**Bulkhead union for 3/4 in tube**

**Who needs it**
Builders of wet benches, valve boxes and chemical cabinets. They carry ultrapure water and process chemicals through a panel and need a tube fitting that joins a plastic tube on each side.

**What it must fit**
- PFA tube, 19.05 mm outside diameter, 1.6 mm wall, on both sides
- Plain 37 mm round hole in flat panels 1 to 10 mm thick
- Ordinary open spanners

**Duty**
- Ultrapure water; hydrofluoric, hydrochloric and sulphuric acid; ammonia; peroxide
- 1.0 MPa at 20 °C, and 0.1 MPa at 150 °C
- 20 l/min of water at no more than 2 m/s inside the fitting
- Fumes and splashes outside

**Purity**
- Wetted faces no rougher than Ra 0.3 µm
- Suitable for approval to SEMI F57

**Installation and service**
- A fitter prepares and joins a tube end in 5 minutes
- Either tube can be changed while the fitting stays tight in the panel
- Joints can be retightened after the first hot cycle

**Size and mass**
- At most 135 mm long with tubes fitted
- Within a 55 mm circle around the line, because fittings sit side by side
- At most 200 g, because thin panels carry it

**Business**
- 5,000 a year
- Factory cost of at most €60, complete and bagged
- We make high-purity plastic fittings. Our moulded parts are sound only up to about 4 mm of wall; anything thicker shows voids.

**Design reasoning**

**What the line asks for**

The brief asks for 1.0 MPa cold. If the joint seals at about 20 mm diameter, the pressure pushes each tube out with 0.785 × 20² × 1.0 = 314 N. Hot acid softens any plastic, so I also have to plan for creep.

The chemicals and the heat settle the material. Polypropylene is close to melting at 150 °C, and ammonia attacks PVDF. A lined steel body is strong, but the 42 cm³ this body needs would weigh about 330 g in steel, against 200 g for the whole fitting. PFA withstands the full list, can be moulded and machined, and matches the tube. I use virgin PFA for the body and the nuts. Its yield is only about 14 MPa, and I want pressure stress below half of that.

**Holding the tube without narrowing it**

The simplest joint pushes a spigot into the plain tube. The tube's bore is 15.85 mm, so a spigot with a 2 mm wall leaves 11.85 mm, and 20 l/min would run at 3.0 m/s. That fails. A ferrule gripping the outside keeps the bore, but adds a piece and leaves a crevice at the tube's end. Welding makes tube changes slow.

I flare the tube instead. Its heated end is stretched into a cuff that goes over a 20 mm nose, and a cap nut clamps the cuff's transition against the nose's cone. The tube is its own seal. The body keeps a straight 16 mm bore, where 20 l/min runs at 1.7 m/s.

The cone and the nut's seat both lie 30 degrees from square, so they squeeze the tube wall between parallel faces. The cone's rim is rounded to 1 mm and the seat's inner edge to 0.5 mm, so neither cuts the tube. Rounding leaves only about 0.4 mm of truly parallel band. For 0.3 mm on either side of it the rounds stand off by at most 0.1 mm, which soft PFA should fill.

I take the flared wall as 1.5 mm. The cuff is then 23 mm outside, and the nut's chamber is 23.1 mm, so it backs the cuff against pressure. The seat is placed so that a nut resting on its flare stands 1.5 mm off the body. That is three quarters of a turn for retightening.

The nut's thread has to pass over the cuff. M30 x 2 has nut crests at 27.8 mm, which leaves 2.4 mm a side. The body's thread is 11 mm long with its lead-in, or 5.5 turns. Its lead angle is 1.3 degrees, well below the friction angle of nearly 6 degrees at a friction of 0.1, so the nut holds itself.

**Clamping the panel**

One cap nut could also clamp the panel, which would save a piece. Changing that tube would then loosen the fitting, so the panel gets its own lock nut.

An M36 x 1.5 thread passes through the 37 mm hole with 0.5 mm a side. The lock nut's crests, at 34.4 mm, clear the M30 cap thread by 2.2 mm a side, so it slides on over that end. It is 9 mm thick with 7 mm of thread. On a 1 mm panel it engages at least 4.5 turns, and on a 10 mm panel 4.7.

The panel thread needs a relief beside the flange, 33.8 mm across. If that relief sat in a thin sheet, the body could drop 1.6 mm off centre, and the 41 mm flange would lap the hole by only 0.4 mm at a flat. I therefore put a plain 36 mm pilot, 1 mm long, between flange and relief. The error falls to 0.5 mm and the lap stays at 1.5 mm. The lock nut has a 1 mm unthreaded lead-in at each face, so it clears the ramp behind the pilot on the thinnest panel.

The bare flange would not seal the hole, and hydrofluoric acid could seep through and burn people on the other side. A soft ring of expanded PTFE, which withstands the full list, therefore goes between flange and panel. It is 36 mm inside, 41 mm outside and 0.5 mm thick. A thicker ring would lift a 1 mm sheet off the pilot; with this one, 0.5 mm of the pilot still stands in the hole and centres the body. The ring comes loose in the bag, and the model leaves it out, as it does the panel.

Between the two cap nuts there are 32 mm for an 8 mm collar and flange, the ring, a 10 mm panel and the 9 mm lock nut. With two 42.5 mm cap nuts the fitting is 117 mm long empty and 120 mm on its flares.

**Which pieces can be moulded**

The body is the difficult one. Between the 16 mm bore and the 36 mm thread its wall is 10 mm, against our 4 mm limit. Slimming does not rescue it: a 4 mm wall at the cap thread means M24, whose nut crests at about 21.8 mm would not pass over the 23 mm cuff. The end faces are too narrow to core from.

So I turn the body from 1-7/8 in PFA rod in two chuckings, each boring half the length, and mill the flange. Its corners measure 47.0 mm and the rod 47.6 mm. Cutting dry keeps coolant out of the wetted faces, and fine feeds should give Ra 0.2 µm. This uses about 320 g of rod for a 90 g part.

The cost aim therefore has to be won on the nuts. We need 10,000 cap nuts a year. Turned from 40 mm rod, each would take about 115 g of PFA; moulded, it takes about 35 g. Both kinds of nut are moulded, with 0.5 degrees of draft and unscrewing cores for their threads.

Moulding shapes the cap nut. Its barrel is 37 mm across, with 3.5 mm of wall outside the thread. Eighteen grooves, 1 mm deep and open at the mouth, give grip and stop the nut turning while the core unscrews. A solid 32 mm hexagon round the 19.3 mm tube hole would be 6.3 mm thick at the flats. Six pockets, 19 mm deep, reduce it to a thin skin, a tube guide and a web to each corner. They continue down round the flare chamber and leave it a wall of about 1.9 mm. Pockets of 16 mm would leave nearly 5 mm of solid above the thread, over our limit; at 19 mm the thickest spot is about 3.9 mm.

Cold, the cap nut still carries its load. Tightening to 1.6 N m pulls with about 510 N at a friction of 0.1, and pressure adds at most 314 N. These 824 N pass from the flare chamber to the barrel through about 165 mm² of web and 130 mm² of pocket floor, which see 2.8 MPa in shear. Half of the cold yield in shear is 14/(2 × √3) = 4.0 MPa. At 150 °C PFA is much weaker and creeps, so the nut's strength there isn't shown yet. I have to work it out from the resin's hot data before release.

The lock nut's 42.8 mm hexagon takes a 43 mm or 1-11/16 in spanner. It is 49.1 mm over its rounded corners; a 50 mm hexagon would reach 57.7 mm and break the 55 mm circle. From the back, a 2 mm hole cores each corner, with a 1.5 mm hole on either side. The 2 mm holes alone would leave nearly 5 mm of solid beside them; with the others it is about 3.9 mm. All eighteen take 40 mm² out of a section of about 570 mm², or 7%, so the nut can clamp almost as hard as a solid one.

**Putting it together**

Only the PTFE ring is bought in. The pieces are washed. The lock nut passes over the far cap thread onto the panel thread, then the far and near cap nuts go on without lubricant, and the fitting is bagged with its ring. On site, the far cap nut and the lock nut come off, the ring slides on against the flange, the body goes through the hole, and the lock nut closes on the panel. The fitter slides a cap nut onto each tube, flares the tube, pushes it on and tightens the nut while a second spanner holds the flange.

**Check against the brief**

- **Tube and panel:** met. The tube hole is 19.3 mm at the seat and 19.6 mm at the end. Panels of 1 to 10 mm get at least 4.4 turns.
- **Spanners:** the fit is met, with hexagons of 32, 41 and 42.8 mm. Whether the lock nut's thinned flats and the cap nut's skin of about 1.3 mm stand the spanner is to be tested.
- **1.0 MPa at 20 °C:** to be tested, because the seal decides it. Against pressure alone the nose is strong enough: at 1.0 MPa its 20/16 mm cylinder sees (10² + 8²)/(10² − 8²) = 4.6 MPa, a third of yield.
- **0.1 MPa at 150 °C:** to be tested. I estimate about 0.14 MPa at 175 °C.
- **Fumes and splashes:** met, as every piece is PFA and the ring PTFE, which both withstand the full list.
- **Flow:** met, 1.7 m/s at 20 l/min against 2 m/s.
- **Ra 0.3 µm and SEMI F57:** to be tested. The process aims at Ra 0.2 µm; virgin resin and dry assembly serve the approval.
- **Five minutes per tube end:** to be tested. Heating and cooling take about 3.5 minutes.
- **Tube change with the panel clamp tight:** met by the separate lock nut, as long as a spanner holds the flange.
- **Retightening:** to be tested. Of the 1.5 mm, I estimate that tightening springs away 0.45 mm and tolerances take 0.4 mm. That leaves about a third of a turn before creep.
- **Length and circle:** met, 120 mm with tubes against 135 mm, and 49.1 mm against 55 mm.
- **Mass:** met, 90 g of body, 70 g of cap nuts and 11 g of lock nut make about 170 g against 200 g.
- **€60:** not costed. The moulded nuts serve it; the turned body works against it. Resin, tools and machine hours for 5,000 a year must be worked out before release.

Some weak spots stay open. Tightening to 1.6 N m may put about 11 MPa on the nose's thin lip, which is above half of yield, so it will creep and the nuts must be checked cold after the first hot cycle. That alone is no cure: a lower torque that still seals, or a thicker lip, has to be found before release. A scratched nose means a new body. Between the cap nut's thread and its pocket floors, and beside the lock nut's corner holes, the solid is close to our moulding limit, so trial shots must be cut open there. Voids could weaken a nut that holds back acid. Beside its outer holes the lock nut has only 1.4 mm behind the flats, so whether they stand the spanner is to be tested. The nut tools suit one resin's shrinkage, and another grade could make the threads bind. Only friction stops the body turning in the panel, and the PTFE ring gives little of it, so a spanner must hold the flange, from the other side of the panel when the far nut is turned. If the ring leaks or is left out, hydrofluoric acid could seep through and burn people on the other side. Whether it stays tight on 1.5 mm of lap is to be tested before release, and the loose ring needs a means of holding it on the body so that nobody forgets it.

design.py (build123d, millimetres) builds the pieces and their assembly, and ends with product, the parts list, where each made piece names the folder of its shop programs. Its other words: bodies: what moves as one, the first standing still; joints: a tree, each at 0 in the pose drawn; after: joints that move first; stops: copies that meet at the end of a range; order: each copy with the way it comes from, and how far; show: about six seconds of the product at work; stands: false if it is held, hung or bolted down; mounted: what a wall, door or bench holds; comes_out: pulls right out; yearly: how many are made in a year; spec: the ratings, loads, sizes and flows of such a product.

FILE: design.py
"""PFA bulkhead union for flared 3/4 in tube. Each piece is built about its own z axis."""
from math import cos, radians, tan

from build123d import *


LENGTH = 117  # without tubes, both cap nuts run home
DRAFT = 0.5  # on the moulded nuts
SLOPE = tan(radians(DRAFT))

# Flare joint for 3/4 in PFA tube, 19.05 x 1.6: the flare is clamped between the nose's cone and a like seat in the nut
TUBE_D = 19.05
FLARE_WALL = 1.5  # the tube's wall, thinned by flaring
TAKE_UP = 1.5  # a nut that sits on its flare stands this far off the body, so it can be retightened
SEAT_ANGLE = 30  # of both cones, from square to the axis
SEAT_SLOPE = tan(radians(SEAT_ANGLE))
BORE_D, LIP_R = 16, 0.2
NOSE_D, NOSE_L, TIP_D, RIM_R = 20, 12, 16.8, 1
CONE_L = (NOSE_D - TIP_D) / 2 * SEAT_SLOPE
CAP_D, CAP_PITCH, CAP_L = 30, 2, 14  # ISO 261 M30 x 2
CAP_RELIEF_D, CAP_RELIEF_L = 27.2, 3
CAP_LEAD_IN = (CAP_D - CAP_RELIEF_D) / 2
FLANK_PLAY, CREST_PLAY = 0.25, 0.06  # off the diameters of the body's threads, for the moulded nuts
INNER_R = 0.8  # hidden inside corners

# Cap nut, from its mouth
NUT_L = 42.5
BARREL_D, BARREL_L, SHOULDER_R = 37, 27, 3
GROOVES, GROOVE_W, GROOVE_DEEP, GROOVE_L = 18, 3, 1, 22
HEX_AF = 32
GUIDE_D, GUIDE_L = 24, 5.5
HOLE_D = TUBE_D + 0.25
HEX_WALL, WEB_W, POCKET_R = 1.3, 1.3, 0.4
POCKET_DEEP = 19
SLEEVE_D, SLEEVE_L, SLEEVE_CONE_L = 27, 8, 4  # the flare chamber's wall inside the pockets
NUT_THREAD_L = CAP_L + CAP_PITCH
CHAMBER_D = NOSE_D + 2 * FLARE_WALL + 0.1  # slips over the tube's cuff and backs it
MOUTH_CHAMFER, CHAMBER_LEAD_IN, EDGE_R, SEAT_R = 0.5, 1, 0.5, 2
# Where the seat meets the tube hole; with no tube the nut stops on the body just short of the nose
SEAT_Z = CAP_L + NOSE_L - (HOLE_D - TIP_D) / 2 * SEAT_SLOPE + FLARE_WALL / cos(radians(SEAT_ANGLE)) - TAKE_UP

# Body, from its middle
STOP_Z = LENGTH / 2 - NUT_L
TIP_Z = STOP_Z + CAP_L + NOSE_L
COLLAR_D, COLLAR_L = 37, 1
FLANGE_AF, FLANGE_L, CORNER_R = 41, 7, 1
PANEL_Z = -STOP_Z + COLLAR_L + FLANGE_L
PANEL_D, PANEL_PITCH = 36, 1.5  # ISO 261 M36 x 1.5 for a panel hole of 37, pitch
NECK_D, NECK_L = 33.8, 2  # passes through the lock nut's thread
PILOT_L, PILOT_RAMP_L, RELIEF_FLOOR_L = 1, 0.6, 0.7  # a plain land at the flange centres the body in thin sheet
PANEL_THREAD_Z = PANEL_Z + PILOT_L + PILOT_RAMP_L + RELIEF_FLOOR_L
PANEL_LEAD_IN = (PANEL_D - NECK_D) / 2

# Lock nut, from the face that clamps the panel
LOCK_AF, LOCK_L = 42.8, 9  # takes a 1-11/16 in or a 43 mm spanner
CORE_D, CORE_DEEP, CORE_CIRCLE_D = 2, 6, 42
SIDE_CORE_D, SIDE_CORE_CIRCLE_D, SIDE_CORE_TURN = 1.5, 40.6, 11  # degrees to either side of each corner
PANEL_GAP = 7.5
AXIS_HEIGHT = LOCK_AF / 2


def corner(sketch, point):
    return sketch.vertices().sort_by_distance(point)[0]


def make_body():
    with BuildPart() as body:
        # Collar, pilot, thread relief, panel thread and neck
        with BuildSketch(Plane.XZ):
            Polygon(
                (0, -STOP_Z), (COLLAR_D / 2, -STOP_Z), (COLLAR_D / 2, PANEL_Z),
                (PANEL_D / 2, PANEL_Z), (PANEL_D / 2, PANEL_Z + PILOT_L),
                (NECK_D / 2, PANEL_THREAD_Z - RELIEF_FLOOR_L), (NECK_D / 2, PANEL_THREAD_Z),
                (PANEL_D / 2, PANEL_THREAD_Z), (PANEL_D / 2, STOP_Z - NECK_L - PANEL_LEAD_IN),
                (NECK_D / 2, STOP_Z - NECK_L), (NECK_D / 2, STOP_Z), (0, STOP_Z), align=None)
        revolve(axis=Axis.Z)
        # Flange
        with BuildSketch(Plane.XY.offset(PANEL_Z)) as flange:
            RegularPolygon(FLANGE_AF / 2, 6, major_radius=False)
            fillet(flange.vertices(), CORNER_R)
        extrude(amount=-FLANGE_L)
        # Relief, cap thread and nose at each end
        with BuildSketch(Plane.XZ) as end:
            thread_end = (CAP_D / 2, STOP_Z + CAP_L)
            nose_foot, nose_rim = (NOSE_D / 2, STOP_Z + CAP_L), (NOSE_D / 2, TIP_Z - CONE_L)
            Polygon(
                (0, STOP_Z), (CAP_RELIEF_D / 2, STOP_Z), (CAP_RELIEF_D / 2, STOP_Z + CAP_RELIEF_L),
                (CAP_D / 2, STOP_Z + CAP_RELIEF_L), thread_end, nose_foot, nose_rim, (TIP_D / 2, TIP_Z), (0, TIP_Z), align=None)
            chamfer(corner(end, thread_end), CAP_LEAD_IN)
            fillet(corner(end, nose_foot), INNER_R)
            fillet(corner(end, nose_rim), RIM_R)
            mirror(about=Plane.XZ)
        revolve(axis=Axis.Z)
        # Bore with rounded lips
        Hole(BORE_D / 2)
        fillet(body.edges(Select.LAST).filter_by(GeomType.CIRCLE), LIP_R)
    return body.part


def make_cap_nut():
    hex_foot, hex_top = BARREL_L - SHOULDER_R, NUT_L - GUIDE_L
    with BuildPart() as nut:
        # Barrel, drafted along the grooves, and its rounded shoulder
        with BuildSketch(Plane.XZ) as barrel:
            shoulder = (BARREL_D / 2, BARREL_L)
            Polygon((0, 0), (BARREL_D / 2 - GROOVE_L * SLOPE, 0), (BARREL_D / 2, GROOVE_L), shoulder, (0, BARREL_L), align=None)
            fillet(corner(barrel, shoulder), SHOULDER_R)
        revolve(axis=Axis.Z)
        # Grip grooves, open at the mouth
        with BuildSketch():
            with PolarLocations(BARREL_D / 2, GROOVES):
                Rectangle(2 * (GROOVE_DEEP + GROOVE_L * SLOPE), GROOVE_W + GROOVE_L * SLOPE)
        extrude(amount=GROOVE_L, taper=DRAFT, mode=Mode.SUBTRACT)
        # Hexagon and tube guide
        with BuildSketch(Plane.XY.offset(hex_foot)):
            RegularPolygon(HEX_AF / 2, 6, major_radius=False)
        extrude(amount=hex_top - hex_foot, taper=DRAFT)
        with BuildSketch(Plane.XY.offset(hex_top)):
            Circle(GUIDE_D / 2)
        extrude(amount=GUIDE_L, taper=DRAFT)
        # Six pockets round the guide leave a web to each corner
        with BuildSketch(Plane((0, 0, hex_top), x_dir=(1, 0, 0), z_dir=(0, 0, -1))) as pockets:
            RegularPolygon(HEX_AF / 2 - HEX_WALL, 6, major_radius=False)
            Circle(GUIDE_D / 2, mode=Mode.SUBTRACT)
            with PolarLocations(0, 3):
                Rectangle(BARREL_D, WEB_W, mode=Mode.SUBTRACT)
            fillet(pockets.vertices(), POCKET_R)
        extrude(amount=POCKET_DEEP, taper=DRAFT, mode=Mode.SUBTRACT)
        # They narrow round the flare chamber, whose wall the webs carry
        with BuildSketch(Plane.XZ) as sleeve:
            floor = hex_top - POCKET_DEEP
            sleeve_foot, sleeve_top = (SLEEVE_D / 2, floor), floor + SLEEVE_L + SLEEVE_CONE_L
            Polygon((0, NUT_THREAD_L), (HEX_AF / 2, floor), sleeve_foot, (SLEEVE_D / 2 - SLEEVE_L * SLOPE, floor + SLEEVE_L),
                    (GUIDE_D / 2, sleeve_top), (0, sleeve_top), align=None)
            fillet(corner(sleeve, sleeve_foot), INNER_R)
        revolve(axis=Axis.Z)
        # Thread, flare chamber, coned seat and tube hole
        with BuildSketch(Plane.XZ) as inside:
            mouth_z, rim_z = NUT_THREAD_L + CHAMBER_LEAD_IN, SEAT_Z - (CHAMBER_D - HOLE_D) / 2 * SEAT_SLOPE
            chamber_mouth = (CHAMBER_D / 2 + (rim_z - mouth_z) * SLOPE, mouth_z)
            seat_rim, seat_edge = (CHAMBER_D / 2, rim_z), (HOLE_D / 2, SEAT_Z)
            Polygon(
                (0, 0), (CAP_D / 2 + MOUTH_CHAMFER, 0), (CAP_D / 2, MOUTH_CHAMFER), (CAP_D / 2, NUT_THREAD_L),
                chamber_mouth, seat_rim, seat_edge, (HOLE_D / 2 + (NUT_L - SEAT_Z) * SLOPE, NUT_L), (0, NUT_L), align=None)
            fillet(corner(inside, chamber_mouth), INNER_R)
            fillet(corner(inside, seat_rim), SEAT_R)
            fillet(corner(inside, seat_edge), EDGE_R)
        revolve(axis=Axis.Z, mode=Mode.SUBTRACT)
    return nut.part


def make_lock_nut():
    with BuildPart() as nut:
        with BuildSketch() as outline:
            RegularPolygon(LOCK_AF / 2, 6, major_radius=False)
            fillet(outline.vertices(), CORNER_R)
        extrude(amount=LOCK_L, taper=DRAFT)
        # The corners are cored from the back against voids
        with BuildSketch(Plane.XY.offset(LOCK_L)):
            with PolarLocations(CORE_CIRCLE_D / 2, 6):
                Circle(CORE_D / 2)
            for turn in (-SIDE_CORE_TURN, SIDE_CORE_TURN):
                with PolarLocations(SIDE_CORE_CIRCLE_D / 2, 6, start_angle=turn):
                    Circle(SIDE_CORE_D / 2)
        extrude(amount=-CORE_DEEP, taper=DRAFT, mode=Mode.SUBTRACT)
        fillet(nut.edges().group_by(Axis.Z)[1], POCKET_R)
        # Thread, with a lead-in at each face that also clears the body's pilot
        with BuildSketch(Plane.XZ):
            Polygon((0, 0), (PANEL_D / 2 + MOUTH_CHAMFER, 0), (PANEL_D / 2, PILOT_L), (PANEL_D / 2, LOCK_L - PILOT_L),
                    (PANEL_D / 2 + MOUTH_CHAMFER, LOCK_L), (0, LOCK_L), align=None)
        revolve(axis=Axis.Z, mode=Mode.SUBTRACT)
    return nut.part


def on_axis(x, way=1):
    return Location(Plane((x, 0, AXIS_HEIGHT), x_dir=(0, 1, 0), z_dir=(way, 0, 0)))


def thread(male, d, pitch, start, end):
    return {"male": male, "d": d, "pitch": pitch, "from": [0, 0, start], "to": [0, 0, end]}


if __name__ == "__main__":
    cap_nut = make_cap_nut()
    assembly = Compound(children=[
        on_axis(0) * make_body(),  # Body-1
        on_axis(PANEL_Z + PANEL_GAP) * make_lock_nut(),  # Lock nut-1
        on_axis(-STOP_Z, -1) * cap_nut,  # Cap nut-1
        on_axis(STOP_Z) * cap_nut,  # Cap nut-2
    ])

# Degrees that a nut turns until it is off its thread, on its flare, or home on the flange
CAP_OFF = 360 * CAP_L / CAP_PITCH
CAP_ON_FLARE = 360 * TAKE_UP / CAP_PITCH
LOCK_OFF = 360 * (STOP_Z - PANEL_Z - PANEL_GAP) / PANEL_PITCH
LOCK_HOME = -360 * PANEL_GAP / PANEL_PITCH
RATED_BAR = 10  # at 20 C

product = {
    "name": "PFA bulkhead union for 3/4 in flared tube",
    "yearly": 5000,
    "pieces": {
        "Body": {"folder": "body", "material": "PFA", "finish": "#d4d4d2 plastic", "threads": [
            thread(True, CAP_D, CAP_PITCH, -STOP_Z - CAP_L, -STOP_Z - CAP_RELIEF_L),
            thread(True, CAP_D, CAP_PITCH, STOP_Z + CAP_L, STOP_Z + CAP_RELIEF_L),
            thread(True, PANEL_D, PANEL_PITCH, STOP_Z - NECK_L, PANEL_THREAD_Z)]},
        "Cap nut": {"folder": "cap_nut", "material": "PFA", "finish": "#f0f0f6 plastic", "threads": [
            thread(False, CAP_D, CAP_PITCH, 0, NUT_THREAD_L)]},
        "Lock nut": {"folder": "lock_nut", "material": "PFA", "finish": "#d4d4d2 plastic", "threads": [
            thread(False, PANEL_D, PANEL_PITCH, PILOT_L, LOCK_L - PILOT_L)]},
    },
    "bodies": {"body": ["Body-1"], "near cap": ["Cap nut-1"], "far cap": ["Cap nut-2"], "lock": ["Lock nut-1"]},
    "joints": [
        {"name": "near nut", "type": "screw", "on": "body", "moves": "near cap", "at": [-STOP_Z, 0, AXIS_HEIGHT],
         "axis": [-1, 0, 0], "pitch": CAP_PITCH, "range": [0, CAP_OFF], "comes_out": True},
        {"name": "far nut", "type": "screw", "on": "body", "moves": "far cap", "at": [STOP_Z, 0, AXIS_HEIGHT],
         "axis": [1, 0, 0], "pitch": CAP_PITCH, "range": [0, CAP_OFF], "comes_out": True},
        {"name": "lock nut", "type": "screw", "on": "body", "moves": "lock", "at": [0, 0, AXIS_HEIGHT],
         "axis": [1, 0, 0], "pitch": PANEL_PITCH, "range": [LOCK_HOME, LOCK_OFF], "comes_out": True,
         "after": {"far nut": CAP_OFF}},  # the far nut is taken right away first, but only to remove the lock nut
    ],
    "stops": [  # met only without tubes and panel
        {"joint": "near nut", "at": 0, "between": ["Cap nut-1", "Body-1"]},
        {"joint": "far nut", "at": 0, "between": ["Cap nut-2", "Body-1"]},
        {"joint": "lock nut", "at": LOCK_HOME, "between": ["Lock nut-1", "Body-1"]},
    ],
    "order": [
        {"put": ["Body-1"]},
        {"put": ["Lock nut-1"], "from": [1, 0, 0], "travel": 50},
        {"put": ["Cap nut-2"], "from": [1, 0, 0], "travel": 30},
        {"put": ["Cap nut-1"], "from": [-1, 0, 0], "travel": 30},
    ],
    "show": [
        {"move": {"near nut": CAP_OFF, "far nut": CAP_OFF}, "seconds": 2},
        {"move": {"lock nut": 0.8 * LOCK_HOME}, "seconds": 2},
        {"move": {"near nut": CAP_ON_FLARE, "far nut": CAP_ON_FLARE}, "seconds": 2},
    ],
    "stands": False,
    "mounted": ["Body-1"],  # the panel and a loose PTFE ring are clamped between its flange and the lock nut
    "spec": {
        "size": [LENGTH, None, LOCK_AF],
        "mates": [
            ["Body-1", "M36x1.5"],  # the bulkhead thread
            ["Body-1", "pilot for panel hole 37", [PANEL_Z, 0, AXIS_HEIGHT], [1, 0, 0]],
            ["Body-1", "flare nose 3/4", [-TIP_Z, 0, AXIS_HEIGHT], [-1, 0, 0]],
            ["Body-1", "flare nose 3/4", [TIP_Z, 0, AXIS_HEIGHT], [1, 0, 0]],
            ["Cap nut-1", "guide hole for 3/4 in tubing", [-LENGTH / 2, 0, AXIS_HEIGHT], [-1, 0, 0]],
            ["Cap nut-2", "guide hole for 3/4 in tubing", [LENGTH / 2, 0, AXIS_HEIGHT], [1, 0, 0]],
        ],
        "bar": RATED_BAR,
        "range_c": [0, 200],  # the pressure rating falls with heat, to about 1.4 bar at 175 C
        "wetted": ["Body-1"],
        "meets": ["ultrapure water", "HF", "HCl", "H2SO4", "NH4OH", "H2O2"],
        "grams": 170,
        "loads": [{"in": "Body-1", "bar": RATED_BAR},
                  *({"joint": nut, "newton_metres": 1.6} for nut in ("near nut", "far nut"))],
        "flows": [{"of": "water", "bar": RATED_BAR, "in": [1 - TIP_Z, 0, AXIS_HEIGHT], "out": [TIP_Z - 1, 0, AXIS_HEIGHT], "bore": 15}],
    },
}
